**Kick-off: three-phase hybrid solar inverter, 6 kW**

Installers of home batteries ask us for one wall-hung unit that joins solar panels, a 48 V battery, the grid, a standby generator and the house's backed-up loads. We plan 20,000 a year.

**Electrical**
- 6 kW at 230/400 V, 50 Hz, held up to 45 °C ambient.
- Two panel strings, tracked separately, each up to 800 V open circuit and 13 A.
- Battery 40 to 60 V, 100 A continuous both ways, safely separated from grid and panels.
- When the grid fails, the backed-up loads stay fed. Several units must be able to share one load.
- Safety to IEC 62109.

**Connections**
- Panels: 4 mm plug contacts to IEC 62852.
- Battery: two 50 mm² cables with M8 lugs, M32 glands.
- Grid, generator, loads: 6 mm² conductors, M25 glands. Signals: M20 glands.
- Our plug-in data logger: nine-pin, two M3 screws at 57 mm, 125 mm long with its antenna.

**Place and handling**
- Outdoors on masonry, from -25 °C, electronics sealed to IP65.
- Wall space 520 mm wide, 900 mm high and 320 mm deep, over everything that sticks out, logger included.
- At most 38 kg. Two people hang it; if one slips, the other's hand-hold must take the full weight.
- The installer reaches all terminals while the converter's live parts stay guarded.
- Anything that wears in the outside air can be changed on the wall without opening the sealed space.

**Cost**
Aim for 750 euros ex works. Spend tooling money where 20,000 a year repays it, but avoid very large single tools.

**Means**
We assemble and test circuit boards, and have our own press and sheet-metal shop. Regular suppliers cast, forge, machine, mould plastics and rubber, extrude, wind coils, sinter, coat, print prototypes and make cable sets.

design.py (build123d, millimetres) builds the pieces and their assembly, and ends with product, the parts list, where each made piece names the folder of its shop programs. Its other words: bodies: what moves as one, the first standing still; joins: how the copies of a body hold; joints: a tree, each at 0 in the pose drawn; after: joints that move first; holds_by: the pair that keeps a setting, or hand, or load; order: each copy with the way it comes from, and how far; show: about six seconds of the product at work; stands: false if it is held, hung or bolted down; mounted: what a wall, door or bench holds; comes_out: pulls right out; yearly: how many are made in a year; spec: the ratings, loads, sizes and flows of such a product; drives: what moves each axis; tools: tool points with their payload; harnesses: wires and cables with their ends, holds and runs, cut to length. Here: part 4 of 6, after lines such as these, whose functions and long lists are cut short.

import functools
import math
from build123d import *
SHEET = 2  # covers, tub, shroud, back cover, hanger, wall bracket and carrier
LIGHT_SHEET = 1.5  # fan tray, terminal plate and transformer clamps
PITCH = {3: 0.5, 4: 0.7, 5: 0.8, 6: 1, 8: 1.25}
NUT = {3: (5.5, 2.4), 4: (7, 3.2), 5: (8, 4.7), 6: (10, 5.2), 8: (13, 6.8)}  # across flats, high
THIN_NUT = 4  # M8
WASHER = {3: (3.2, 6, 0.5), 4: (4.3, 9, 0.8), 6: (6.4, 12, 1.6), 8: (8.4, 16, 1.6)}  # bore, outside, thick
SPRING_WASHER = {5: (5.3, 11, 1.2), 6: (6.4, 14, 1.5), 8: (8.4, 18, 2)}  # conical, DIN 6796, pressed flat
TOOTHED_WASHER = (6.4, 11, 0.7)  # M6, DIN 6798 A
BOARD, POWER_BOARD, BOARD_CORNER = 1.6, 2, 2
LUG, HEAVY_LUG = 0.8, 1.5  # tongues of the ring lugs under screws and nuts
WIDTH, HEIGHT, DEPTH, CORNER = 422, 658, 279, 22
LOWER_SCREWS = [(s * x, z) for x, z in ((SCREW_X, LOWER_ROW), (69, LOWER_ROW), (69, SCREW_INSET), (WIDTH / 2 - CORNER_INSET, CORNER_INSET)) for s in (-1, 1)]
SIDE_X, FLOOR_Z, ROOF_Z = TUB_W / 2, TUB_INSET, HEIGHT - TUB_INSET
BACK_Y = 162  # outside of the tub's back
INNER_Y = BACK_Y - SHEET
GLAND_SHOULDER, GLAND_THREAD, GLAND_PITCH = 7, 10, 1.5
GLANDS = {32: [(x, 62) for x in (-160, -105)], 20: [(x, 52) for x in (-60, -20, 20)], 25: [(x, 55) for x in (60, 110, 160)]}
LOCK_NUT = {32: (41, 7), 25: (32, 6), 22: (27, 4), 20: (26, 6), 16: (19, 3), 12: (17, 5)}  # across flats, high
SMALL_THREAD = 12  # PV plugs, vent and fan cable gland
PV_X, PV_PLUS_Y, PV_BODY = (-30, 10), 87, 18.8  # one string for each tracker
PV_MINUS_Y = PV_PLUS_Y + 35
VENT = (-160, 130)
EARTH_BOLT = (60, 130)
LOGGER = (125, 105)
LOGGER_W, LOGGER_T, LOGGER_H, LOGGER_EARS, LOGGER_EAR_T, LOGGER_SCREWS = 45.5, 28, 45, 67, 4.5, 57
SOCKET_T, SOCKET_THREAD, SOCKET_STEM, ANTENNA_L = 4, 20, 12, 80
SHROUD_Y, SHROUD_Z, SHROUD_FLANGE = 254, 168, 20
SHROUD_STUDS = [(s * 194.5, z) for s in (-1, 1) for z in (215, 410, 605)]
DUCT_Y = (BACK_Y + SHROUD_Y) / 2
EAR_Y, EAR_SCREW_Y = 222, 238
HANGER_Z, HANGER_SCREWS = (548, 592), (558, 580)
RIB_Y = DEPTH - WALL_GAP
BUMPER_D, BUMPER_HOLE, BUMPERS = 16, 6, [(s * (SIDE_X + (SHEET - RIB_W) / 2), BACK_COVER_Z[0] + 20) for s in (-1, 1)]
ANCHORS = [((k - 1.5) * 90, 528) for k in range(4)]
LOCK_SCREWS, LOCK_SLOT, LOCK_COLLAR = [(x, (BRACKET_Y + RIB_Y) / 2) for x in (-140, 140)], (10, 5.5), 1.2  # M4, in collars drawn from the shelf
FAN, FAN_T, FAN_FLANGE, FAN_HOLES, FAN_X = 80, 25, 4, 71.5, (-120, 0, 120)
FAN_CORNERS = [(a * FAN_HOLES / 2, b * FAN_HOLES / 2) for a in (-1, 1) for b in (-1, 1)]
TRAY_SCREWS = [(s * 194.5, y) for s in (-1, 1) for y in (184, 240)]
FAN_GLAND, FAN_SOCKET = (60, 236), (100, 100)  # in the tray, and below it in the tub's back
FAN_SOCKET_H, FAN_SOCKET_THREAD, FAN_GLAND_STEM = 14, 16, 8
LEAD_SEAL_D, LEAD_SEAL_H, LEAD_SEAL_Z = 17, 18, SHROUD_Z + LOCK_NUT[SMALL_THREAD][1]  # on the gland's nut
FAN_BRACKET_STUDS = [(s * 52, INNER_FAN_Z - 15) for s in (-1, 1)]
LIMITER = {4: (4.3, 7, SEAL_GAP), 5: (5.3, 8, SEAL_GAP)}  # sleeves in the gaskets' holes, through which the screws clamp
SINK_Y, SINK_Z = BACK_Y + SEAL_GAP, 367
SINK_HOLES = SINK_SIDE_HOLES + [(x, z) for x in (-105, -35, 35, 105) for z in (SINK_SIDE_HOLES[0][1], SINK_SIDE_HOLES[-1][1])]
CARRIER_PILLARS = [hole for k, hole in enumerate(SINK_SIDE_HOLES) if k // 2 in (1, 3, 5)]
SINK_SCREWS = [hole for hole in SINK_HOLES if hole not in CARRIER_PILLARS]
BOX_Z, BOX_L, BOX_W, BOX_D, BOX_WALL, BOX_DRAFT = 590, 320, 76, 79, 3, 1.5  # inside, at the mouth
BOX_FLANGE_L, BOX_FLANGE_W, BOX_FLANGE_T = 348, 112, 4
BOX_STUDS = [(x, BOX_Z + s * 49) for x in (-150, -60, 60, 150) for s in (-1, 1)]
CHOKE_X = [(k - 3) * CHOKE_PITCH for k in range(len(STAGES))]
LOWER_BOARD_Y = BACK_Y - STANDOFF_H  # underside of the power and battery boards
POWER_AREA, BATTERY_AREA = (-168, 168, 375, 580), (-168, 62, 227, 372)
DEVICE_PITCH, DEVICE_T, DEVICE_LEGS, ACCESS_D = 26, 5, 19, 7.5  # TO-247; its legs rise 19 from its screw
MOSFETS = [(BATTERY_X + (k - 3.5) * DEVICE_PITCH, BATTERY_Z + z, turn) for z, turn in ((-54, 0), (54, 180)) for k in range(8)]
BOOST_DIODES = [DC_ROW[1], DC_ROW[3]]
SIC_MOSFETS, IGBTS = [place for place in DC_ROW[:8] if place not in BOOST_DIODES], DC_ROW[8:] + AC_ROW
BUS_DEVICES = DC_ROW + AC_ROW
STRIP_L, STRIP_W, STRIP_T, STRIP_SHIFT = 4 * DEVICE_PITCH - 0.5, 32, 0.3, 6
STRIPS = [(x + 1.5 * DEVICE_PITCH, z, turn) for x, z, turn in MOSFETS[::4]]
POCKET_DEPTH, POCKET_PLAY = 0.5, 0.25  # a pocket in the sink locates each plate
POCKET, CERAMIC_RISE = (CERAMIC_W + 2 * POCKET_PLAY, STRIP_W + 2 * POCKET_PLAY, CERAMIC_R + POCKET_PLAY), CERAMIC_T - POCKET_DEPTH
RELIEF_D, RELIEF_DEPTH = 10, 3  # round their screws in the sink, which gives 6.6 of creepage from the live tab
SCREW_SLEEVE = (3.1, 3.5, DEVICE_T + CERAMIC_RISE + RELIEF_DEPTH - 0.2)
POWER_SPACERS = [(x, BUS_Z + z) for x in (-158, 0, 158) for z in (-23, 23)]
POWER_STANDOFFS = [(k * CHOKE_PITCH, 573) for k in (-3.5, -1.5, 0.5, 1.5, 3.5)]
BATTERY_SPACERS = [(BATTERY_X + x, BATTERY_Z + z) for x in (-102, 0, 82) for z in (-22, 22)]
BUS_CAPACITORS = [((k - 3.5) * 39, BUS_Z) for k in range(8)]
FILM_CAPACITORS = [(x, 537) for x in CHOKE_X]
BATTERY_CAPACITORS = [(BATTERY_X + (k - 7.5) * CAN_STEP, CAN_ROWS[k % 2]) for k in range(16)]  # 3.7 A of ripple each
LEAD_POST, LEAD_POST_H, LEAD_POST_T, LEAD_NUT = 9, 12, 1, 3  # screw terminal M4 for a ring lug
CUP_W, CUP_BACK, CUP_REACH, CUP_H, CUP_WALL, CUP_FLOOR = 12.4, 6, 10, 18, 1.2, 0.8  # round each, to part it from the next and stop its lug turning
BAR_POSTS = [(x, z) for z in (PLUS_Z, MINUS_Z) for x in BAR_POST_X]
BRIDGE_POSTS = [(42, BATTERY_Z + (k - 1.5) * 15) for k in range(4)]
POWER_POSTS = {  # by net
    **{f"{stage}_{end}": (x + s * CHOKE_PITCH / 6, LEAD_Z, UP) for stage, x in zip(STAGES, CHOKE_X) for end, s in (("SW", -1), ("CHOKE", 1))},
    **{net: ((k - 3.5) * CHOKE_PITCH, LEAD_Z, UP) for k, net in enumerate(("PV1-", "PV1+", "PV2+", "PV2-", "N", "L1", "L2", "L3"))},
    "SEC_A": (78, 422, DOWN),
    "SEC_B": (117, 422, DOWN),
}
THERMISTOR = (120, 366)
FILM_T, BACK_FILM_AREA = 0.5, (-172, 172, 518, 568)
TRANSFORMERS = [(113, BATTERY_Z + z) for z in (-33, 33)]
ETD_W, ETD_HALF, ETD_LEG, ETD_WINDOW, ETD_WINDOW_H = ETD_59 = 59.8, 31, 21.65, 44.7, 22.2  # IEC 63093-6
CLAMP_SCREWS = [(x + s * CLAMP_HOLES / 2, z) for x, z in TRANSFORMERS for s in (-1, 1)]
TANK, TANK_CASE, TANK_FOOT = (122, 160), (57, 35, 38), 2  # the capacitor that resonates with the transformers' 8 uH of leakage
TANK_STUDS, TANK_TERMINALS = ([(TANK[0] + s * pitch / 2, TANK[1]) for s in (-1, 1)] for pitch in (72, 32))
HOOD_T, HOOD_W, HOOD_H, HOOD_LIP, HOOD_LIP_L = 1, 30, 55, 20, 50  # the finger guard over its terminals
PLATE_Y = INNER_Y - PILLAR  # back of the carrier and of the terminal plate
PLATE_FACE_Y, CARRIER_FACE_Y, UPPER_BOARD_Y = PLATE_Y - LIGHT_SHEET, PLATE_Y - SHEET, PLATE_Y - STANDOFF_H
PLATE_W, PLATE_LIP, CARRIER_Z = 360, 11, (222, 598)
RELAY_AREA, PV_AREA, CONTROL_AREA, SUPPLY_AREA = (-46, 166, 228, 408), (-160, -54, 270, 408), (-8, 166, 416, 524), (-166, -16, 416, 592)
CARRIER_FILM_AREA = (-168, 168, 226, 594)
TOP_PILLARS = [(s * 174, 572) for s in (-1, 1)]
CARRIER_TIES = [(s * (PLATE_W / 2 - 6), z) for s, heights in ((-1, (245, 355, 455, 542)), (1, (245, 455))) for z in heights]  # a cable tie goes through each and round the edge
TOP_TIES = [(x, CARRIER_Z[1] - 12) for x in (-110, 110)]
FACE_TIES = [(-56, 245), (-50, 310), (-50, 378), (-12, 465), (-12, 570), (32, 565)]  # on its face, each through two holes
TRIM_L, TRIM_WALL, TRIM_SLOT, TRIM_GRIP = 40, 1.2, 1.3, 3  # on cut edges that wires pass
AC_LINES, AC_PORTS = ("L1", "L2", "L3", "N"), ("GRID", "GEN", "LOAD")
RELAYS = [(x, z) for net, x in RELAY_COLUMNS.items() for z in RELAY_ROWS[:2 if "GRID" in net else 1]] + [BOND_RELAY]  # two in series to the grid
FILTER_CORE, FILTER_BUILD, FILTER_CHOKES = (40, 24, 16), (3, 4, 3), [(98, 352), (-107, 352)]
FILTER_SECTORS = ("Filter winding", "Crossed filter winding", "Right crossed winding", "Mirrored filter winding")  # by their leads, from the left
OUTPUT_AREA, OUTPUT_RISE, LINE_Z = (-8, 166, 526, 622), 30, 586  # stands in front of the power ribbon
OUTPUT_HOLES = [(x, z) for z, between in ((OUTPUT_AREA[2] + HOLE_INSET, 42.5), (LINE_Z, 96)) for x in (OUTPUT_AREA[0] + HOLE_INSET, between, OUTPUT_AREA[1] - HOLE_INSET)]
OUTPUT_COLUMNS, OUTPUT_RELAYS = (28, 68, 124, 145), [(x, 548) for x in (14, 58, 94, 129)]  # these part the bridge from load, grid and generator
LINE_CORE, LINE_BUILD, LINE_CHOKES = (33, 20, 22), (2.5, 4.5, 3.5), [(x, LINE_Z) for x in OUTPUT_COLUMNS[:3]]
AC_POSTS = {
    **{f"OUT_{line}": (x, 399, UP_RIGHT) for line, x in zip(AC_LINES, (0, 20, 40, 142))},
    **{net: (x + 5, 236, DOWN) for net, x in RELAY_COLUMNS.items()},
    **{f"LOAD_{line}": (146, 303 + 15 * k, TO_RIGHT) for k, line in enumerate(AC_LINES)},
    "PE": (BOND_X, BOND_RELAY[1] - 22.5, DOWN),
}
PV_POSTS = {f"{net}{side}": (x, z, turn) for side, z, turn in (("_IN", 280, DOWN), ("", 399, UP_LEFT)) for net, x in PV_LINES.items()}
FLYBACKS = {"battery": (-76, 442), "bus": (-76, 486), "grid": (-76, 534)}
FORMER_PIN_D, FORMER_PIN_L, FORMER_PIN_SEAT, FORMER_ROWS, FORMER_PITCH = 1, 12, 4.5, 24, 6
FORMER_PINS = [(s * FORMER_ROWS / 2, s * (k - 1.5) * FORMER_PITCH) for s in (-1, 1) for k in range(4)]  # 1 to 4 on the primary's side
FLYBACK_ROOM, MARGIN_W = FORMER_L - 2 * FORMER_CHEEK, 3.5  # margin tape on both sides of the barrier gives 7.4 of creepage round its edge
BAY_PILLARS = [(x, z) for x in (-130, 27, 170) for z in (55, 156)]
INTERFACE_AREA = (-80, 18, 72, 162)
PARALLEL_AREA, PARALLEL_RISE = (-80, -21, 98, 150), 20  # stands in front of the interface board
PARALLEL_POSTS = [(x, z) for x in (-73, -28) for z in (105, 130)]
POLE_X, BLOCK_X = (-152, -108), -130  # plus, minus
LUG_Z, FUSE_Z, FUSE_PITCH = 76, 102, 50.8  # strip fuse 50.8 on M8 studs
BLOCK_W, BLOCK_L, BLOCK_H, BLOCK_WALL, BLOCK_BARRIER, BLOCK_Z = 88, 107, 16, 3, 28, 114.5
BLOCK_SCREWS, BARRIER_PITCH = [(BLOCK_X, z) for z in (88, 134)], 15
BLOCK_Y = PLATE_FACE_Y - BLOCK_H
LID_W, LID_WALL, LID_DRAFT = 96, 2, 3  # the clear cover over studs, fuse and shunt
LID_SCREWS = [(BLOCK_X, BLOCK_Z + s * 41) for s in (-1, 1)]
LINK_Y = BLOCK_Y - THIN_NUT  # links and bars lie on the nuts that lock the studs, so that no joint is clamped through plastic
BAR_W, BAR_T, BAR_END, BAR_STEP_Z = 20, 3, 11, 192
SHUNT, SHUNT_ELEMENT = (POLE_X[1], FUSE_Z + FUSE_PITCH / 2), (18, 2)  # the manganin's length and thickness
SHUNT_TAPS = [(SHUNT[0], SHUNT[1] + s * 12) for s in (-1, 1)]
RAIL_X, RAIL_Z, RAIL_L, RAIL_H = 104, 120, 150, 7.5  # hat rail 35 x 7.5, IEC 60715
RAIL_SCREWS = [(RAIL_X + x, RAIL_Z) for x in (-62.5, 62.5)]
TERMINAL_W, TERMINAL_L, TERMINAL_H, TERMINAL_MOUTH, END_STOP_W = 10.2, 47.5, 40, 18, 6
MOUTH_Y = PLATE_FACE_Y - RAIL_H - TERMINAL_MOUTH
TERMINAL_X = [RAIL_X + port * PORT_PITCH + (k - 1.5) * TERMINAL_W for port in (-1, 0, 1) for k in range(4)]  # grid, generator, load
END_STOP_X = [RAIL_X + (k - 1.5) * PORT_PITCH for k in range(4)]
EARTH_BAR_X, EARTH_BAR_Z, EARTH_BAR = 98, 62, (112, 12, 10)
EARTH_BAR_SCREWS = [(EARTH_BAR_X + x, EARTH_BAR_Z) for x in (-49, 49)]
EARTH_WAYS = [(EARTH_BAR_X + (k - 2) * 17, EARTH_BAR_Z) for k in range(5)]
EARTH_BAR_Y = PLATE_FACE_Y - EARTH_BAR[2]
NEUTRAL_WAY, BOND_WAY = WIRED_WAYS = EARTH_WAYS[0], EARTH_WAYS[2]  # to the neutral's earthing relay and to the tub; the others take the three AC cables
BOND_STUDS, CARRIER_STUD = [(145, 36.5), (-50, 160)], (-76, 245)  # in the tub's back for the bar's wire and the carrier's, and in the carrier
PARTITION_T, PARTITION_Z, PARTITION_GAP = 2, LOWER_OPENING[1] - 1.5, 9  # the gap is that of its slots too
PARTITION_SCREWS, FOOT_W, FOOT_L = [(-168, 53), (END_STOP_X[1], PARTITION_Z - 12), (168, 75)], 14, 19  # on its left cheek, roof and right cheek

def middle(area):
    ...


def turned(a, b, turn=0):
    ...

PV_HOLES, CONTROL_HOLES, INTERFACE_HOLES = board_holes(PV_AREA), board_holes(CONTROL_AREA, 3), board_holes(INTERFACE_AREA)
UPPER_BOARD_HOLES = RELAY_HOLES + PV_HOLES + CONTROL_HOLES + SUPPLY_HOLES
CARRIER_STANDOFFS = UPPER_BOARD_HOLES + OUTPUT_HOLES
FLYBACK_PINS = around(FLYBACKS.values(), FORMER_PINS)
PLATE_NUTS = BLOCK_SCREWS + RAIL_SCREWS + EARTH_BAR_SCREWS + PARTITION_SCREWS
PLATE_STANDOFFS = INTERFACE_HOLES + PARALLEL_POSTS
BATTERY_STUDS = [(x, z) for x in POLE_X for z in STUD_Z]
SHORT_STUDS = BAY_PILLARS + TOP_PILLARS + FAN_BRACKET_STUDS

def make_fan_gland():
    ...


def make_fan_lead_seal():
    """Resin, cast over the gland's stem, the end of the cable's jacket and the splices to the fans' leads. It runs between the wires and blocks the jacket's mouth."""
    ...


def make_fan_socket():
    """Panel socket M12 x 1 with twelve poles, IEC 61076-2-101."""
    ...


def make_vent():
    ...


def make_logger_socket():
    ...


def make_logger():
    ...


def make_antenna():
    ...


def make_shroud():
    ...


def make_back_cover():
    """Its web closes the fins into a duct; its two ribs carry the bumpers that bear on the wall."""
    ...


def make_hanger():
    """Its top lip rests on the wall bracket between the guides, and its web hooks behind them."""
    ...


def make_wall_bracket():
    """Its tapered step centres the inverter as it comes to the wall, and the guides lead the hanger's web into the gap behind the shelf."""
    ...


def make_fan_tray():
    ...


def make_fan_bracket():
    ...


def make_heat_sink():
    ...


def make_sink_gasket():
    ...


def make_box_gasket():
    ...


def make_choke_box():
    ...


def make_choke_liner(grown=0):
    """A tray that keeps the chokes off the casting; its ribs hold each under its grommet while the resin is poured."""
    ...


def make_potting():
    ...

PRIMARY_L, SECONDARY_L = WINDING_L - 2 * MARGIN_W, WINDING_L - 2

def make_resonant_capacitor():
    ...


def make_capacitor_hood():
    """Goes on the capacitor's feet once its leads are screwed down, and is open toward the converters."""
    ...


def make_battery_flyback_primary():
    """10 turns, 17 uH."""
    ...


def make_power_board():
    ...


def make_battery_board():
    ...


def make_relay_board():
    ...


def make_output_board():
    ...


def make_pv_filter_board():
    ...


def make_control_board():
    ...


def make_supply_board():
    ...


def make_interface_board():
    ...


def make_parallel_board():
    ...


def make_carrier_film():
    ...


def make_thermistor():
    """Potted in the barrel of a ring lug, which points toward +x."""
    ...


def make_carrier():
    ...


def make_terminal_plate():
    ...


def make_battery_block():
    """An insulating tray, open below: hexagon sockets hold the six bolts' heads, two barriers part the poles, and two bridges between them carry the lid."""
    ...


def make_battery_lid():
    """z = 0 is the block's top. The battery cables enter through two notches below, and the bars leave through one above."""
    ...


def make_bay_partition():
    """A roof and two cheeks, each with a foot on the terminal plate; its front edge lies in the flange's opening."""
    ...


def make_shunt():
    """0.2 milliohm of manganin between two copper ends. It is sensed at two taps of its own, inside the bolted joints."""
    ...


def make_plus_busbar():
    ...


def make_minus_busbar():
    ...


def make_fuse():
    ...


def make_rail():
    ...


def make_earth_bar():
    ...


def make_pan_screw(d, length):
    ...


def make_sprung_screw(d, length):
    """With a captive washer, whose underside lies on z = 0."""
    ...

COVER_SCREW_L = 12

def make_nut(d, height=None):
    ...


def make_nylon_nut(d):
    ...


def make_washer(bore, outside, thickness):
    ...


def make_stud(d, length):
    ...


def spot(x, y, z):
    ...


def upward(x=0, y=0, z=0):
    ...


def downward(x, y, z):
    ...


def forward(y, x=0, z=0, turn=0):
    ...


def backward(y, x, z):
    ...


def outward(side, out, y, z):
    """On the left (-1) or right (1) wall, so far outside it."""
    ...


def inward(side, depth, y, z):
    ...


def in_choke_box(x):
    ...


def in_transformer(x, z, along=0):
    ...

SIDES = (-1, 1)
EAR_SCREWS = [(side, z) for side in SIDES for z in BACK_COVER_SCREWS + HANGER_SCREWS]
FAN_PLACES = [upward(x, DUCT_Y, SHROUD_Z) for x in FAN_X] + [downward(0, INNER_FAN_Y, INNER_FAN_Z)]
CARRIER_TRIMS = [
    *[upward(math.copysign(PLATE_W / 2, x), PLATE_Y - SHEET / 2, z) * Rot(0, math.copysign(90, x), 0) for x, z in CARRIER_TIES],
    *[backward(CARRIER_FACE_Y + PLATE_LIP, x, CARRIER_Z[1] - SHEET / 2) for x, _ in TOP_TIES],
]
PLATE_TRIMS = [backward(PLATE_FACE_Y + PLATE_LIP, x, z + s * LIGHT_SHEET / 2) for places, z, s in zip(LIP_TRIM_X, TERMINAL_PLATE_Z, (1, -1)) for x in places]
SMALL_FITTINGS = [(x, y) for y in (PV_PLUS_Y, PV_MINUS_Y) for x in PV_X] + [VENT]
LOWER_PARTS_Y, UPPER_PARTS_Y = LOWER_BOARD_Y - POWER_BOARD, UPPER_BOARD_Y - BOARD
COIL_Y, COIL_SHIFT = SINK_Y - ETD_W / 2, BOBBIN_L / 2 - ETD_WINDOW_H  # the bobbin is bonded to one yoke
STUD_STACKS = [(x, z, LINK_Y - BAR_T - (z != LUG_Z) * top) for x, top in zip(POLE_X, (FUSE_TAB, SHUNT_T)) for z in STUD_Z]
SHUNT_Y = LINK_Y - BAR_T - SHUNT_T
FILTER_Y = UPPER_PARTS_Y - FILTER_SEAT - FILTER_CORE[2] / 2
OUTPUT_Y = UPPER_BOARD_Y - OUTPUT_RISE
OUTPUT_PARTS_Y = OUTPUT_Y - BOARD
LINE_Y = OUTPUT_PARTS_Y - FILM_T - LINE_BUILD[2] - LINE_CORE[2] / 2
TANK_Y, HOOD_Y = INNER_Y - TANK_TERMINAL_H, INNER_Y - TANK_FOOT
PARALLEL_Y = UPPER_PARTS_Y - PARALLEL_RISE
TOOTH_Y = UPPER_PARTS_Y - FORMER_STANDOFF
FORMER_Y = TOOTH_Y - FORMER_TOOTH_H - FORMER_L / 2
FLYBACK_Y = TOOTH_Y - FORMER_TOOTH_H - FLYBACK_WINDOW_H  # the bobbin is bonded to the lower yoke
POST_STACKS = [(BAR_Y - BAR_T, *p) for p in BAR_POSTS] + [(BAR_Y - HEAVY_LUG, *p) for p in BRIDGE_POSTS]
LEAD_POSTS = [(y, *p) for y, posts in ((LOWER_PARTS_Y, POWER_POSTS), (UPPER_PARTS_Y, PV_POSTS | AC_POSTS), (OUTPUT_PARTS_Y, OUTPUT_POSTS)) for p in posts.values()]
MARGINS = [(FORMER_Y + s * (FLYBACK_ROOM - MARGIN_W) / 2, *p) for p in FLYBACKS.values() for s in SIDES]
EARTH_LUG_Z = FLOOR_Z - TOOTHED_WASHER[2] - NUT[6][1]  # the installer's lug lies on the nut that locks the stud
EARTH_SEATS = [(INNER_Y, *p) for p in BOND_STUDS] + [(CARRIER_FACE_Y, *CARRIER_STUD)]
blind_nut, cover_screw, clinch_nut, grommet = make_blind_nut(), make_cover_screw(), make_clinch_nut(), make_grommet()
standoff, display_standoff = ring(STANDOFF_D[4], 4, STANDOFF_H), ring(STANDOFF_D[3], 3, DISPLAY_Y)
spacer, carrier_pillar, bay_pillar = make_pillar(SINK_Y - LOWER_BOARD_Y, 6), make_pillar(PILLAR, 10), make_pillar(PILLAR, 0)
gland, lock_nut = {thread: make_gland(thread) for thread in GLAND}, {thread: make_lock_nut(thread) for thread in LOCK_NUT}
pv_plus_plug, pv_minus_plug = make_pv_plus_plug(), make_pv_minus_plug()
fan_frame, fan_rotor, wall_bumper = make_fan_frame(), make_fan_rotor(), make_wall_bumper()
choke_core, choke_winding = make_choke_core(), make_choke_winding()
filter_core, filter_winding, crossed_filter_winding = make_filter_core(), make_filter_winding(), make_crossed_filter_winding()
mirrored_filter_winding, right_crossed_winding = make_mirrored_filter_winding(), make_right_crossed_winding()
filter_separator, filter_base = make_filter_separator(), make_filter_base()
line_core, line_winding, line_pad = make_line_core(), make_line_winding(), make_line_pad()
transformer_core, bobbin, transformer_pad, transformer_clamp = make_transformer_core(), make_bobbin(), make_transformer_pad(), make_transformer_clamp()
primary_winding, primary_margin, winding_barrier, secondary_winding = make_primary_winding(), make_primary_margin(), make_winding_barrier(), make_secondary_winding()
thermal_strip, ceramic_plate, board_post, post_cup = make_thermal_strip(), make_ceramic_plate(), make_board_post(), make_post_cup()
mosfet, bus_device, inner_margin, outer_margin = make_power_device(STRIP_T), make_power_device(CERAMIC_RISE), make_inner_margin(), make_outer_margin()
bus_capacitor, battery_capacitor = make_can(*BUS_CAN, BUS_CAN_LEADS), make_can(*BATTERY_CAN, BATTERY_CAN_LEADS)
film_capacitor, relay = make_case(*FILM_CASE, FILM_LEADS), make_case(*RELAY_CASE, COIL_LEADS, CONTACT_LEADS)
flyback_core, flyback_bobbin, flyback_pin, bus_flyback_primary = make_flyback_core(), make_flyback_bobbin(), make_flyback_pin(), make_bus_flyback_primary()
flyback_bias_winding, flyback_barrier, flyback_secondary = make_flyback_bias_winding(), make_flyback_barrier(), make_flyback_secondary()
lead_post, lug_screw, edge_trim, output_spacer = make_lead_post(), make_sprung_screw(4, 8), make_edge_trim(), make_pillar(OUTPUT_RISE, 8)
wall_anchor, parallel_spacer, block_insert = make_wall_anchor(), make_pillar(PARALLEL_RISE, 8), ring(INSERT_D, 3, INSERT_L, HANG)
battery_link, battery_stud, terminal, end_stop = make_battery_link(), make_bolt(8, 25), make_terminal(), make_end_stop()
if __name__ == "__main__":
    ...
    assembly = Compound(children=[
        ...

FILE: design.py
        *[downward(*p, FLOOR_Z) * gland[32] for p in GLANDS[32]],  # Battery gland
        *[downward(*p, FLOOR_Z) * gland[20] for p in GLANDS[20]],  # Signal gland
        *[downward(*p, FLOOR_Z) * gland[25] for p in GLANDS[25]],  # AC gland
        *[upward(*p, FLOOR_Z + SHEET) * lock_nut[32] for p in GLANDS[32]],  # Battery gland nut
        *[upward(*p, FLOOR_Z + SHEET) * lock_nut[20] for p in GLANDS[20] + [LOGGER]],  # Signal gland nut
        *[upward(*p, FLOOR_Z + SHEET) * lock_nut[25] for p in GLANDS[25]],  # AC gland nut
        *[downward(x, PV_PLUS_Y, FLOOR_Z) * pv_plus_plug for x in PV_X],  # PV plus plug
        *[downward(x, PV_MINUS_Y, FLOOR_Z) * pv_minus_plug for x in PV_X],  # PV minus plug
        downward(*VENT, FLOOR_Z) * make_vent(),  # Vent-1
        *[upward(*p, FLOOR_Z + SHEET) * lock_nut[SMALL_THREAD] for p in SMALL_FITTINGS],  # Fitting nut
        downward(*LOGGER, FLOOR_Z) * make_logger_socket(),  # Logger socket-1
        downward(*LOGGER, FLOOR_Z - SOCKET_T) * make_logger(),  # Logger-1
        downward(*LOGGER, FLOOR_Z - SOCKET_T - LOGGER_H) * make_antenna(),  # Antenna-1
        *[downward(LOGGER[0] + s * LOGGER_SCREWS / 2, LOGGER[1], FLOOR_Z - SOCKET_T - LOGGER_EAR_T) * make_pan_screw(3, 8) for s in SIDES],  # Logger screw
        downward(*EARTH_BOLT, FLOOR_Z + SHEET) * make_stud(6, 20),  # Earth bolt-1
        downward(*EARTH_BOLT, FLOOR_Z) * make_washer(*TOOTHED_WASHER),  # Earth bolt toothed washer-1
        *[downward(*EARTH_BOLT, z) * make_nut(6) for z in (FLOOR_Z - TOOTHED_WASHER[2], EARTH_LUG_Z - WASHER[6][2] - SPRING_WASHER[6][2])],  # Earth bolt nut
        downward(*EARTH_BOLT, EARTH_LUG_Z) * make_washer(*WASHER[6]),  # Earth bolt washer-1
        downward(*EARTH_BOLT, EARTH_LUG_Z - WASHER[6][2]) * make_washer(*SPRING_WASHER[6]),  # Earth bolt spring washer-1

        forward(SINK_Y, 0, SINK_Z) * make_heat_sink(),  # Heat sink-1
        forward(SINK_Y, 0, SINK_Z) * make_sink_gasket(),  # Sink gasket-1
        *[forward(SINK_Y, *p) * make_washer(*LIMITER[4]) for p in SINK_HOLES],  # Sink sleeve
        *[forward(INNER_Y, *p) * make_sprung_screw(4, 12) for p in SINK_SCREWS],  # Sink screw
        forward(SINK_Y, 0, BOX_Z) * make_choke_box(),  # Choke box-1
        forward(SINK_Y, 0, BOX_Z) * make_box_gasket(),  # Box gasket-1
        *[forward(SINK_Y, *p) * make_washer(*LIMITER[5]) for p in BOX_STUDS],  # Box sleeve
        forward(SINK_Y, 0, BOX_Z) * make_choke_liner(),  # Choke liner-1
        *[in_choke_box(x) * choke_core for x in CHOKE_X],  # Choke core
        *[in_choke_box(x) * choke_winding for x in CHOKE_X],  # Choke winding
        forward(SINK_Y, 0, BOX_Z) * make_potting(),  # Potting-1
        *[backward(SINK_Y + BOX_FLANGE_T, *p) * make_nylon_nut(5) for p in BOX_STUDS],  # Box nut

        upward() * make_shroud(),  # Shroud-1
        *[backward(BACK_Y + SHEET, *p) * make_nylon_nut(5) for p in SHROUD_STUDS],  # Shroud nut
        *[inward(s, SHEET, EAR_SCREW_Y, z) * clinch_nut for s, z in EAR_SCREWS],  # Side clinch nut
        *[upward(*p, SHROUD_Z + SHEET) * clinch_nut for p in TRAY_SCREWS],  # Tray clinch nut
        upward(0, DUCT_Y, SHROUD_Z) * make_fan_tray(),  # Fan tray-1
        *[place * fan_frame for place in FAN_PLACES],  # Fan frame
        *[place * fan_rotor for place in FAN_PLACES],  # Fan rotor
        *[place * Pos(*p, -LIGHT_SHEET) * Rot(180, 0, 0) * make_pan_screw(4, 12) for place in FAN_PLACES for p in FAN_CORNERS],  # Fan screw
        *[place * Pos(*p, FAN_FLANGE) * make_nylon_nut(4) for place in FAN_PLACES for p in FAN_CORNERS],  # Fan nut
        *[downward(*p, SHROUD_Z - LIGHT_SHEET) * make_sprung_screw(4, 8) for p in TRAY_SCREWS],  # Tray screw
        downward(*FAN_GLAND, SHROUD_Z - LIGHT_SHEET) * make_fan_gland(),  # Fan gland-1
        upward(*FAN_GLAND, SHROUD_Z) * lock_nut[SMALL_THREAD],  # Fan gland nut-1
        upward(*FAN_GLAND, LEAD_SEAL_Z) * make_fan_lead_seal(),  # Fan lead seal-1
        backward(BACK_Y, *FAN_SOCKET) * make_fan_socket(),  # Fan socket-1
        forward(INNER_Y, *FAN_SOCKET) * lock_nut[FAN_SOCKET_THREAD],  # Fan socket nut-1
        upward() * make_fan_bracket(),  # Fan bracket-1
        *[forward(INNER_Y - LIGHT_SHEET, *p) * make_nylon_nut(4) for p in FAN_BRACKET_STUDS],  # Fan bracket nut
        upward() * make_back_cover(),  # Back cover-1

        *[backward(RIB_Y, *p) * wall_bumper for p in BUMPERS],  # Wall bumper
        upward() * make_hanger(),  # Hanger-1
        *[outward(s, SHEET, EAR_SCREW_Y, z) * make_pan_screw(4, 8) for s, z in EAR_SCREWS],  # Side screw
        upward() * make_wall_bracket(),  # Wall bracket-1
        *[upward(*p, HANGER_Z[1]) * lug_screw for p in LOCK_SCREWS],  # Locking screw
        *[forward(DEPTH - SHEET, *p) * wall_anchor for p in ANCHORS],  # Wall anchor
        *[forward(DEPTH - SHEET, *p) * make_washer(*WASHER[8]) for p in ANCHORS],  # Anchor washer
        *[forward(DEPTH - SHEET - WASHER[8][2], *p) * make_nut(8) for p in ANCHORS],  # Anchor nut

        *[in_transformer(*p) * Rot(turn, 0, 0) * transformer_core for p in TRANSFORMERS for turn in (0, 180)],  # Transformer core
        *[in_transformer(*p, COIL_SHIFT) * bobbin for p in TRANSFORMERS],  # Bobbin
        *[in_transformer(*p, COIL_SHIFT) * primary_winding for p in TRANSFORMERS],  # Primary winding
        *[in_transformer(*p, COIL_SHIFT + s * (PRIMARY_L + MARGIN_W) / 2) * primary_margin for p in TRANSFORMERS for s in SIDES],  # Primary margin
        *[in_transformer(*p, COIL_SHIFT) * winding_barrier for p in TRANSFORMERS],  # Winding barrier
        *[in_transformer(*p, COIL_SHIFT) * secondary_winding for p in TRANSFORMERS],  # Secondary winding
        *[forward(SINK_Y - ETD_W, *p) * transformer_pad for p in TRANSFORMERS],  # Transformer pad
        *[forward(SINK_Y, *p) * transformer_clamp for p in TRANSFORMERS],  # Transformer clamp
        *[forward(SINK_Y - LIGHT_SHEET, *p) * make_pan_screw(4, 8) for p in CLAMP_SCREWS],  # Clamp screw
        forward(INNER_Y, *TANK) * make_resonant_capacitor(),  # Resonant capacitor-1
        forward(HOOD_Y, *TANK) * make_capacitor_hood(),  # Capacitor hood-1
        *[forward(HOOD_Y - HOOD_T, *p) * make_washer(*WASHER[4]) for p in TANK_STUDS],  # Capacitor washer
        *[forward(HOOD_Y - HOOD_T - WASHER[4][2], *p) * make_nylon_nut(4) for p in TANK_STUDS],  # Capacitor nut
        *[forward(TANK_Y - LUG, *p) * lug_screw for p in TANK_TERMINALS],  # Capacitor screw
        *[forward(SINK_Y, *p) * thermal_strip for p in STRIPS],  # Thermal strip
        *[forward(SINK_Y + POCKET_DEPTH, *p) * ceramic_plate for p in BUS_DEVICES],  # Ceramic plate
        *[forward(SINK_Y, *p) * spacer for p in POWER_SPACERS + BATTERY_SPACERS],  # Board spacer
        forward(LOWER_BOARD_Y, *middle(POWER_AREA)) * make_power_board(),  # Power board-1
        *[forward(SINK_Y - CERAMIC_RISE, *p) * bus_device for p in IGBTS],  # IGBT
        *[forward(SINK_Y - CERAMIC_RISE, *p) * bus_device for p in SIC_MOSFETS],  # SiC MOSFET
        *[forward(SINK_Y - CERAMIC_RISE, *p) * bus_device for p in BOOST_DIODES],  # Boost diode
        *[forward(LOWER_PARTS_Y, *p) * bus_capacitor for p in BUS_CAPACITORS],  # Bus capacitor
        *[forward(LOWER_PARTS_Y, *p) * film_capacitor for p in FILM_CAPACITORS],  # Film capacitor
        forward(LOWER_BOARD_Y, *middle(BATTERY_AREA)) * make_battery_board(),  # Battery board-1
        *[forward(SINK_Y - STRIP_T, *p) * mosfet for p in MOSFETS],  # MOSFET
        *[forward(LOWER_PARTS_Y, *p) * battery_capacitor for p in BATTERY_CAPACITORS],  # Battery capacitor
        *[forward(LOWER_PARTS_Y, *p) * board_post for p in BAR_POSTS + BRIDGE_POSTS],  # Board post
        *[forward(SINK_Y - STRIP_T - DEVICE_T, *p) * make_sprung_screw(3, 12) for p in MOSFETS],  # Device screw
        *[forward(SINK_Y + RELIEF_DEPTH, *p) * make_washer(*SCREW_SLEEVE) for p in BUS_DEVICES],  # Screw sleeve
        *[forward(SINK_Y - CERAMIC_RISE - DEVICE_T, *p) * make_sprung_screw(3, 16) for p in BUS_DEVICES],  # Bus device screw
        *[forward(LOWER_PARTS_Y, *p) * make_pan_screw(4, 8) for p in POWER_SPACERS + POWER_STANDOFFS + BATTERY_SPACERS],  # Lower board screw
        forward(SINK_Y, *THERMISTOR) * make_thermistor(),  # Thermistor-1
        forward(SINK_Y - LUG, *THERMISTOR) * make_pan_screw(3, 8),  # Thermistor screw-1

        *[forward(INNER_Y, *p) * bay_pillar for p in BAY_PILLARS],  # Bay pillar
        forward(PLATE_Y) * make_terminal_plate(),  # Terminal plate-1
        *[place * edge_trim for place in PLATE_TRIMS],  # Plate trim
        *[backward(PLATE_Y, *p) * clinch_nut for p in PLATE_NUTS],  # Plate clinch nut
        *[forward(PLATE_Y, *p) * standoff for p in PLATE_STANDOFFS],  # Plate standoff
        *[forward(PLATE_FACE_Y, *p) * make_pan_screw(4, 8) for p in BAY_PILLARS],  # Plate screw
        forward(UPPER_BOARD_Y, *middle(INTERFACE_AREA)) * make_interface_board(),  # Interface board-1
        *[forward(UPPER_PARTS_Y, *p) * make_pan_screw(4, 8) for p in INTERFACE_HOLES],  # Interface screw
        *[forward(UPPER_PARTS_Y, *p) * parallel_spacer for p in PARALLEL_POSTS],  # Parallel spacer
        forward(PARALLEL_Y, *middle(PARALLEL_AREA)) * make_parallel_board(),  # Parallel board-1
        *[forward(PARALLEL_Y - BOARD, *p) * make_pan_screw(4, 8) for p in PARALLEL_POSTS],  # Parallel screw
        forward(PLATE_FACE_Y, RAIL_X, RAIL_Z) * make_rail(),  # Rail-1
        *[forward(PLATE_FACE_Y - 1, *p) * make_pan_screw(4, 8) for p in RAIL_SCREWS],  # Rail screw
        *[forward(PLATE_FACE_Y - RAIL_H, x, RAIL_Z) * terminal for x in TERMINAL_X],  # AC terminal
        *[forward(PLATE_FACE_Y - RAIL_H, x, RAIL_Z) * end_stop for x in END_STOP_X],  # End stop
        forward(PLATE_FACE_Y, EARTH_BAR_X, EARTH_BAR_Z) * make_earth_bar(),  # Earth bar-1
        *[forward(EARTH_BAR_Y, *p) * make_pan_screw(4, 16) for p in EARTH_BAR_SCREWS],  # Earth bar screw
        *[forward(EARTH_BAR_Y - LUG * (p in WIRED_WAYS), *p) * make_washer(*SPRING_WASHER[5]) for p in EARTH_WAYS],  # Earth way washer
        *[forward(EARTH_BAR_Y - LUG * (p in WIRED_WAYS) - SPRING_WASHER[5][2], *p) * make_pan_screw(5, 10) for p in EARTH_WAYS],  # Earth way screw
        forward(PLATE_FACE_Y, BLOCK_X, BLOCK_Z) * make_battery_block(),  # Battery block-1
        *[backward(BLOCK_Y + BLOCK_WALL, *p) * battery_stud for p in BATTERY_STUDS],  # Battery stud
        *[forward(BLOCK_Y, *p) * make_nut(8, THIN_NUT) for p in BATTERY_STUDS],  # Stud lock nut
        *[forward(BLOCK_Y, *p) * make_pan_screw(4, 20) for p in BLOCK_SCREWS],  # Block screw
        *[forward(LINK_Y, x, (LUG_Z + FUSE_Z) / 2) * battery_link for x in POLE_X],  # Battery link
        forward(LINK_Y, POLE_X[0]) * make_plus_busbar(),  # Plus busbar-1
        forward(LINK_Y, POLE_X[1]) * make_minus_busbar(),  # Minus busbar-1
        forward(LINK_Y - BAR_T, POLE_X[0], FUSE_Z + FUSE_PITCH / 2) * make_fuse(),  # Fuse-1
        forward(LINK_Y - BAR_T, *SHUNT) * make_shunt(),  # Shunt-1
        *[forward(SHUNT_Y - LUG, *p) * make_sprung_screw(3, 5) for p in SHUNT_TAPS],  # Sense screw
        *[forward(y, x, z) * make_washer(*SPRING_WASHER[8]) for x, z, y in STUD_STACKS],  # Stud washer
        *[forward(y - SPRING_WASHER[8][2], x, z) * make_nut(8) for x, z, y in STUD_STACKS],  # Stud nut
        *[forward(y, x, z) * make_washer(*SPRING_WASHER[5]) for y, x, z in POST_STACKS],  # Post washer
        *[forward(y - SPRING_WASHER[5][2], x, z) * make_pan_screw(5, 10) for y, x, z in POST_STACKS],  # Post screw
        *[forward(BLOCK_Y - BLOCK_BARRIER, *p) * block_insert for p in LID_SCREWS],  # Block insert
        forward(BLOCK_Y, BLOCK_X, BLOCK_Z) * make_battery_lid(),  # Battery lid-1
        *[forward(BLOCK_Y - BLOCK_BARRIER - LID_WALL, *p) * make_pan_screw(3, 8) for p in LID_SCREWS],  # Lid screw
        upward() * make_bay_partition(),  # Bay partition-1
        *[forward(PLATE_FACE_Y - PARTITION_T, *p) * make_washer(*WASHER[4]) for p in PARTITION_SCREWS],  # Partition washer
        *[forward(PLATE_FACE_Y - PARTITION_T - WASHER[4][2], *p) * make_pan_screw(4, 8) for p in PARTITION_SCREWS],  # Partition screw

        *[forward(INNER_Y, *p, 30) * carrier_pillar for p in CARRIER_PILLARS],  # Carrier pillar
        *[forward(INNER_Y, *p, 30) * bay_pillar for p in TOP_PILLARS],  # Top pillar
        forward(PLATE_Y) * make_carrier(),  # Carrier-1
        *[place * edge_trim for place in CARRIER_TRIMS],  # Carrier trim
        *[forward(PLATE_Y, *p) * standoff for p in CARRIER_STANDOFFS],  # Carrier standoff
        forward(CARRIER_FACE_Y, *middle(CARRIER_FILM_AREA)) * make_carrier_film(),  # Carrier film-1
        *[forward(CARRIER_FACE_Y, *p) * lug_screw for p in CARRIER_PILLARS + TOP_PILLARS],  # Carrier screw
        forward(UPPER_BOARD_Y, *middle(RELAY_AREA)) * make_relay_board(),  # Relay board-1
        forward(UPPER_BOARD_Y, *middle(PV_AREA)) * make_pv_filter_board(),  # PV filter board-1
        forward(UPPER_BOARD_Y, *middle(CONTROL_AREA)) * make_control_board(),  # Control board-1
        forward(UPPER_BOARD_Y, *middle(SUPPLY_AREA)) * make_supply_board(),  # Supply board-1
        *[forward(UPPER_PARTS_Y, *p) * relay for p in RELAYS],  # Relay
        *[forward(FILTER_Y, *p) * filter_core for p in FILTER_CHOKES],  # Filter core
        *[forward(FILTER_Y, *p) * filter_winding for p in FILTER_CHOKES],  # Filter winding
        *[forward(FILTER_Y, *p) * crossed_filter_winding for p in FILTER_CHOKES],  # Crossed filter winding
        *[forward(FILTER_Y, *p) * right_crossed_winding for p in FILTER_CHOKES],  # Right crossed winding
        *[forward(FILTER_Y, *p) * mirrored_filter_winding for p in FILTER_CHOKES],  # Mirrored filter winding
        *[backward(FILTER_Y - FILTER_CORE[2] / 2 - FILTER_BUILD[2], *p) * Rot(0, 0, 45) * filter_separator for p in FILTER_CHOKES],  # Filter separator
        *[forward(UPPER_PARTS_Y, *p) * filter_base for p in FILTER_CHOKES],  # Filter base
        *[forward(UPPER_PARTS_Y, *p) * make_pan_screw(4, 8) for p in UPPER_BOARD_HOLES],  # Upper board screw
        *[forward(UPPER_BOARD_Y, *p) * output_spacer for p in OUTPUT_HOLES],  # Output spacer
        forward(OUTPUT_Y, *middle(OUTPUT_AREA)) * make_output_board(),  # Output board-1
        *[forward(OUTPUT_PARTS_Y, *p) * relay for p in OUTPUT_RELAYS],  # Output relay
        *[forward(OUTPUT_PARTS_Y, *p) * line_pad for p in LINE_CHOKES],  # Line pad
        *[forward(LINE_Y, *p) * line_core for p in LINE_CHOKES],  # Line core
        *[forward(LINE_Y, *p) * line_winding for p in LINE_CHOKES],  # Line winding
        *[forward(OUTPUT_PARTS_Y, *p) * make_pan_screw(4, 8) for p in OUTPUT_HOLES],  # Output board screw
        *[forward(FORMER_Y, *p) * flyback_bobbin for p in FLYBACKS.values()],  # Flyback bobbin
        *[forward(TOOTH_Y - FORMER_PIN_SEAT, *p) * flyback_pin for p in FLYBACK_PINS],  # Flyback pin
        forward(FORMER_Y, *FLYBACKS["battery"]) * make_battery_flyback_primary(),  # Battery flyback primary-1
        *[forward(FORMER_Y, *FLYBACKS[source]) * bus_flyback_primary for source in ("bus", "grid")],  # Bus flyback primary
        *[forward(FORMER_Y, *p) * flyback_bias_winding for p in FLYBACKS.values()],  # Flyback bias winding
        *[forward(FORMER_Y, *p) * flyback_barrier for p in FLYBACKS.values()],  # Flyback barrier
        *[forward(FORMER_Y, *p) * flyback_secondary for p in FLYBACKS.values()],  # Flyback secondary
        *[forward(*p) * inner_margin for p in MARGINS],  # Inner margin
        *[forward(*p) * outer_margin for p in MARGINS],  # Outer margin
        *[forward(FLYBACK_Y, *p, 90) * Rot(turn, 0, 0) * flyback_core for p in FLYBACKS.values() for turn in (0, 180)],  # Flyback core
        *[forward(*p) * post_cup for p in LEAD_POSTS],  # Post cup
        *[forward(y - CUP_FLOOR, *p) * lead_post for y, *p in LEAD_POSTS],  # Lead post
        *[forward(y - CUP_FLOOR - LEAD_POST_H - LUG, *p) * lug_screw for y, *p in LEAD_POSTS],  # Lug screw
    ])


FRONT, REAR, LEFT, RIGHT, ABOVE, BELOW = [0, -1, 0], [0, 1, 0], [-1, 0, 0], [1, 0, 0], [0, 0, 1], [0, 0, -1]
PAINT = "#dadada paint"
ALUMINIUM, STAINLESS, GALVANISED = "aluminium 5052-H32", "stainless steel 304", "galvanised steel DX51D"


def each(name, count, first=1):
    """The names of so many copies, or of one for each place."""
    return [f"{name}-{first + k}" for k in range(count if isinstance(count, int) else len(count))]


def made(name, material, finish, **more):
    return {name: {"folder": name.lower().replace(" ", "_"), "material": material, "finish": finish, **more}}


def bought(what, material, finish, grams=None, *threads):
    return {"bought": what, "material": material, "finish": finish, **({"grams": grams} if grams else {}), **({"threads": list(threads)} if threads else {})}


def standard(what, *names):
    return {name: {"bought": what, "material": STAINLESS, "finish": "stainless steel"} for name in names}


def thread(male, d, start, end, x=0, y=0, pitch=None):
    return {"male": male, "d": d, "pitch": pitch or PITCH.get(d, GLAND_PITCH), "from": [x, y, start], "to": [x, y, end]}


def sprung_screw(d, length, washer="conical"):
    return bought(f"pan head screw M{d}x{length} with captive {washer} washer", STAINLESS, "stainless steel", None, thread(True, d, 0, WASHER[d][2] - length))


def cable_gland(d):
    return bought(f"cable gland M{d}x1.5 IP68 with sealing ring and blind plug", "PA6 V0", "black plastic", None, thread(True, d, 0, -GLAND_THREAD))


def gland_nut(d):
    return bought(f"lock nut M{d}x1.5", "PA6-GF30", "black plastic", None, thread(False, d, 0, LOCK_NUT[d][1]))


def joined(copies, to, how):
    return [[copy, to, how] for copy in copies]


def paired(first, second, count, how):
    return [[a, b, how] for a, b in zip(each(first, count), each(second, count))]


def put(copies, way=None, travel=30, **more):
    return {"put": [copies] if isinstance(copies, str) else copies, **({"from": way, "travel": travel} if way else {}), **more}


def group(name, *steps):
    return {"group": name, "steps": list(steps)}


def wound(kind, count):
    return [group(f"{kind.lower()} coil {k}", put(f"{kind} core-{k}"), put(f"{kind} winding-{k}", in_place="wound")) for k in range(1, count + 1)]


def filter_windings(k):
    return [f"{sector}-{k}" for sector in FILTER_SECTORS]


def filter_steps(k):
    return group(f"filter coil {k}", put(f"Filter core-{k}"), put(f"Filter separator-{k}", FRONT), put(filter_windings(k), in_place="wound"), put(f"Filter base-{k}", REAR))


def transformer_steps(k):
    return group(
        f"transformer {k}",
        put(f"Bobbin-{k}"),
        put(each("Primary margin", 2, 2 * k - 1), in_place="wound"),
        *[put(f"{layer}-{k}", in_place="wound") for layer in ("Primary winding", "Winding barrier", "Secondary winding")],
        put(f"Transformer core-{2 * k - 1}", LEFT, 40),
        put(f"Transformer core-{2 * k}", RIGHT, 40),
    )


def flyback_parts(k):
    """Pins, layers from the bobbin outward, and core halves."""
    primary = f"Bus flyback primary-{k - 1}" if k > 1 else "Battery flyback primary-1"
    layers = [f"Flyback bobbin-{k}", primary, *(f"Flyback {layer}-{k}" for layer in ("bias winding", "barrier", "secondary"))]
    return each("Flyback pin", FORMER_PINS, 1 + (k - 1) * len(FORMER_PINS)), layers, each("Flyback core", 2, 2 * k - 1)


def flyback_margins(k):
    return [each(f"{side} margin", 2, 2 * k - 1) for side in ("Inner", "Outer")]


def flyback_joins(k):
    (pins, layers, (lower, upper)), (inner, outer) = flyback_parts(k), flyback_margins(k)
    return [
        *[[layers[0], pin, "overmould"] for pin in pins], *[[over, under, "glue"] for under, over in zip(layers, layers[1:])],
        *joined(inner, layers[0], "glue"), *joined(outer, layers[3], "glue"), *joined([layers[0], upper], lower, "glue"),
    ]


def flyback_steps(k):
    (pins, (former, *layers, secondary), (lower, upper)), (inner, outer) = flyback_parts(k), flyback_margins(k)
    winding = [put(layer, in_place="wound") for layer in (inner, *layers, outer, secondary)]
    return group(f"flyback {k}", put(pins), put(former, FRONT), *winding, put(lower, REAR), put(upper, FRONT))  # the bobbin is moulded over its pins


def post_steps(posts, first=1):
    return [put(each(name, posts, first), FRONT) for name in ("Post cup", "Lead post")]


def fan_bolts(fans, up):
    """The nuts go in from the sides, between the frames' flanges."""
    nuts = [put([name for k in fans for name in each("Fan nut", 2, 4 * k + s - 2)], path=[[0, 0, 8 * up], [15 * s, 0, 0], [0, 0, FAN_T * up]]) for s in SIDES]
    return [put([name for k in fans for name in each("Fan screw", 4, 4 * k - 3)], [0, 0, -up]), *nuts]


def handle_steps(k, out, inside):
    return [
        group(
            f"handle {k}",
            put(f"Handle-{k}"),
            put(each("Handle post", 2, 2 * k - 1), FRONT),
            put(f"Handle pin-{2 * k - 1}", BELOW),
            put(f"Handle pin-{2 * k}", ABOVE),
            put(each("Handle seal", 2, 2 * k - 1), inside),
        ),
        put(f"@handle {k}", out),
        put(f"Handle plate-{k}", path=[[14 * inside[0], 0, 0], [20 * inside[0], -80, 0], [0, -BACK_Y, 0]]),  # passes in front of the carrier's pillar
        put(each("Handle nut", 2, 2 * k - 1), path=[[45 * inside[0], 0, 0], [0, -BACK_Y, 0]]),
    ]


FAN_UNIT = "axial fan 80x80x25 12 V 4.5 W 4500 rpm IP68, brushless motor with ball bearings and tachometer"
ISOLATOR_UNIT = "rotary DC isolator switch 1000 V 32 A, 4 poles, snap action with detents, sealed M16 bush"
BUTTON_UNIT = "latching push button switch 22 mm IP67 24 V 2 A, 2 poles"
KEY_UNIT = "tactile key switch 12x12x14, 1.6 N, 24 V 50 mA"
LOGGER_UNIT = "plug-in wireless data logger 5 V 1.5 W IP65 with rod antenna"
FANS = [f"fan {k + 1}" for k in range(len(FAN_X))] + ["inner fan"]
BAY_SCREWS = [f"cover screw {k + 1}" for k in range(len(LOWER_SCREWS))]
UNSCREWED = 360 * (COVER_SCREW_L - SHEET + 0.4) / PITCH[5]
RAIL_ROW = [name for _, name in sorted(zip(TERMINAL_X + END_STOP_X, each("AC terminal", TERMINAL_X) + each("End stop", END_STOP_X)))]
INNER_STUDS = each("Pillar stud", SHORT_STUDS) + each("Capacitor stud", TANK_STUDS) + each("Back standoff", POWER_STANDOFFS) + each("Earth stud", BOND_STUDS)
INTO_TUB = BACK_Y + 20
PAST_CROSS_BAR = [[0, -70, 0], [0, 0, -15], [0, -BACK_Y, 0]]  # the capacitor's case reaches behind it, but none of its screws
FIRST_PV_POST = len(POWER_POSTS) + 1
FIRST_AC_POST = FIRST_PV_POST + len(PV_POSTS)
FIRST_OUTPUT_POST = FIRST_AC_POST + len(AC_POSTS)
BUS_DEVICE_NAMES = each("IGBT", IGBTS) + each("SiC MOSFET", SIC_MOSFETS) + each("Boost diode", BOOST_DIODES)


# Wiring
# Supplies
#   PV, 2 trackers, 200 to 800 V, 13 A each: a pair of panel plugs each, isolator, PV filter board and power board, joined by 4 mm2
#   Battery, 48 V, 120 A: M8 studs, fuse and shunt, bars 20 x 3 to the battery board
#   Grid, generator and load, 230/400 V, 8.7 A (13 A unbalanced): rail terminals, 6 mm2 to the relay board
#   Inverter, 13 A a line: 2.5 mm2 from the power board through the output board's chokes and relays to the relay board
#   12 V, 7.5 A for 6.3 A of loads: from the supply board, which has a fused feed each from battery, bus and grid; the control board fuses each cable that it feeds
#   Earth: 6 mm2 from the earth bar to the tub and to the relay that earths the neutral off grid, and from the tub to the carrier; toothed washers bond the sink
# Loads and inputs
#   Transformers: litz leads to the battery board's four bridge posts and, in series with the resonant capacitor, to the power board's bridge
#   Seven chokes: 2.5 mm2 leads through the grommets to the power board
#   Three fans, 12 V, 0.4 A: switched supply and tachometer lines from the interface board, through the M12 socket at which the tray is unplugged, and on by a jacketed cable
#   Inner fan, 12 V, 0.4 A: switched supply and tachometer line from the control board
#   Gates, relay coils and sensors: three ribbons from the control board, and a pair to the output relays; display and interface board: 12 V and a serial line each
#   Parallel board: 12 V, a CAN line for load sharing and the carrier's sync pulse from the control board
#   Button, shunt and thermistor: to the supply, battery and power boards; logger socket: 5 V and serial from the interface board
#   The installer's lines end at connectors: battery CAN, meter and further inverters at four RJ45 jacks; the three clip-on
#   current transformers at the meter, the battery's thermistor and the generator's start contact at the interface board's terminal


def ring_lug(copy, d, y, place, out, **more):
    return {"on": copy, "by": f"ring M{d}", "at": spot(place[0], y, place[1]), "out": out, "row": FRONT, **more}


def post_lug(place, **more):
    k, (across, up) = [post[1:] for post in LEAD_POSTS].index(place), turned(0, 1, place[2])
    return ring_lug(f"Lead post-{k + 1}", 4, LEAD_POSTS[k][0] - CUP_FLOOR - LEAD_POST_H, place, [across, 0, up], **more)


def earth_lug(k, out, **more):
    y, *place = EARTH_SEATS[k - 1]
    return ring_lug(f"Earth stud-{k}", 5, y, place, out, **more)


def lead(copy, x, y, z, out, **more):
    return {"on": copy, "by": "lead", "at": spot(x, y, z), "out": out, **more}


def plug(board, ref, **more):
    return {"board": f"{board} board-1", "ref": ref, **more}


def fork(x, y, z, along):
    return {"at": spot(x, y, z), "along": along}


def past_partition(x, y):
    return [spot(x, y, PARTITION_Z + s * 4) for s in (1, -1)]


def edge_tie(k, bundle, **more):
    """Ties a bundle of that thickness to the carrier's edge."""
    x, z = CARRIER_TIES[k]
    return {"tie": "Carrier-1", "at": spot(math.copysign((PLATE_W + bundle) / 2 + TRIM_WALL + 0.3, x), PLATE_Y - SHEET / 2, z), "along": ABOVE, **more}


def pillar_tie(k, y, bundle, side, along):
    """Ties a bundle aslant across a pillar of the bay; side: the way from the pillar to it, in x and z."""
    (x, z), away = BAY_PILLARS[k - 1], (NUT[4][0] + bundle) / 2 + 0.8
    return {"tie": f"Bay pillar-{k}", "at": spot(x + side[0] * away, y, z + side[1] * away), "along": along}


def top_tie(k):
    return {"tie": "Carrier-1", "at": spot(TOP_TIES[k][0], PLATE_Y + PLATE_LIP + TRIM_WALL + 2.7, CARRIER_Z[1]), "along": RIGHT, "after": UPPER_DECK}


def face_tie(k, bundle):
    x, z = FACE_TIES[k]
    return {"tie": "Carrier-1", "at": spot(x, CARRIER_FACE_Y - FILM_T - bundle / 2 - 0.3, z), "along": ABOVE}


def at_control(board, net):
    """A cable's net on the control board, which fuses each board's 12 V and measures its 3.3 V."""
    return net.replace("+", f"{board.upper()}_") if net in ("+12V", "+3V3") else net


def pv_wire(net, start, end):
    return [net, start, end, f"4 mm2 1000 V {'red' if '+' in net else 'black'}", 13]


def ac_wire(net, start, end, size, amps):
    return [net, start, end, f"{size} mm2 600 V {AC_COLOURS[net.split('_')[-1]]}", amps]

def port_leads(port, runs, **holds):
    """From a port's four posts on the relay board to its rail terminals."""
    ends = {}
    for line, x in zip(AC_LINES, TERMINAL_X[len(AC_LINES) * AC_PORTS.index(port):]):
        ends[f"post {line}"] = post_lug(AC_POSTS[f"{port}_{line}"])
        ends[f"rail {line}"] = {"on": f"AC terminal-{TERMINAL_X.index(x) + 1}", "by": "ferrule", "at": spot(x, MOUTH_Y, RAIL_Z + TERMINAL_L / 2), "out": ABOVE}
    wires = [ac_wire(f"{port}_{line}", f"post {line}.1", f"rail {line}.1", 6, PORT_AMPS) for line in AC_LINES]
    return {"name": f"{port.capitalize()} port", "after": UPPER_DECK, "ends": ends, "holds": holds, "runs": runs, "wires": wires}


def through_slot(port, start, *lengths):
    """A port's four runs from that end or hold, through its slot in the partition, to the rail."""
    columns = TERMINAL_X[len(AC_LINES) * AC_PORTS.index(port):]
    return [[start.format(line), length, *past_partition(x, MOUTH_Y), f"rail {line}"] for line, length, x in zip(AC_LINES, lengths, columns)]


def pin_to_pin(cores, start, end, supply, signal, amps):
    """The first two cores carry the supply."""
    return [[net, f"{start}.{pin}", f"{end}.{pin}", f"{signal if pin > 2 else supply} {colour}", 0.05 if pin > 2 else amps] for pin, (net, colour) in enumerate(cores.items(), 1)]


def from_control(board, cores, start, end, supply, signal):
    """Pin to pin, from that board's fuse."""
    (net, *first), *rest = pin_to_pin(cores, start, end, supply, signal, FEEDS[board][0])
    return [[f"{at_control(board, net)}>{net}", *first], *rest]


def fan_wires(start, end, size="AWG24 "):
    """Start and end count a core by its fan and pin, or by its way in the plug."""
    cores = [(fan, pin, *core) for fan in range(1, len(FAN_X) + 1) for pin, core in enumerate(FAN_CORES.items(), 1)]
    return [
        [net.format(fan), *(at.format(fan=fan, pin=pin, way=way) for at in (start, end)), size + colour, 0.01 if pin > 2 else 0.4]
        for way, (fan, pin, net, colour) in enumerate(cores, 1)
    ]
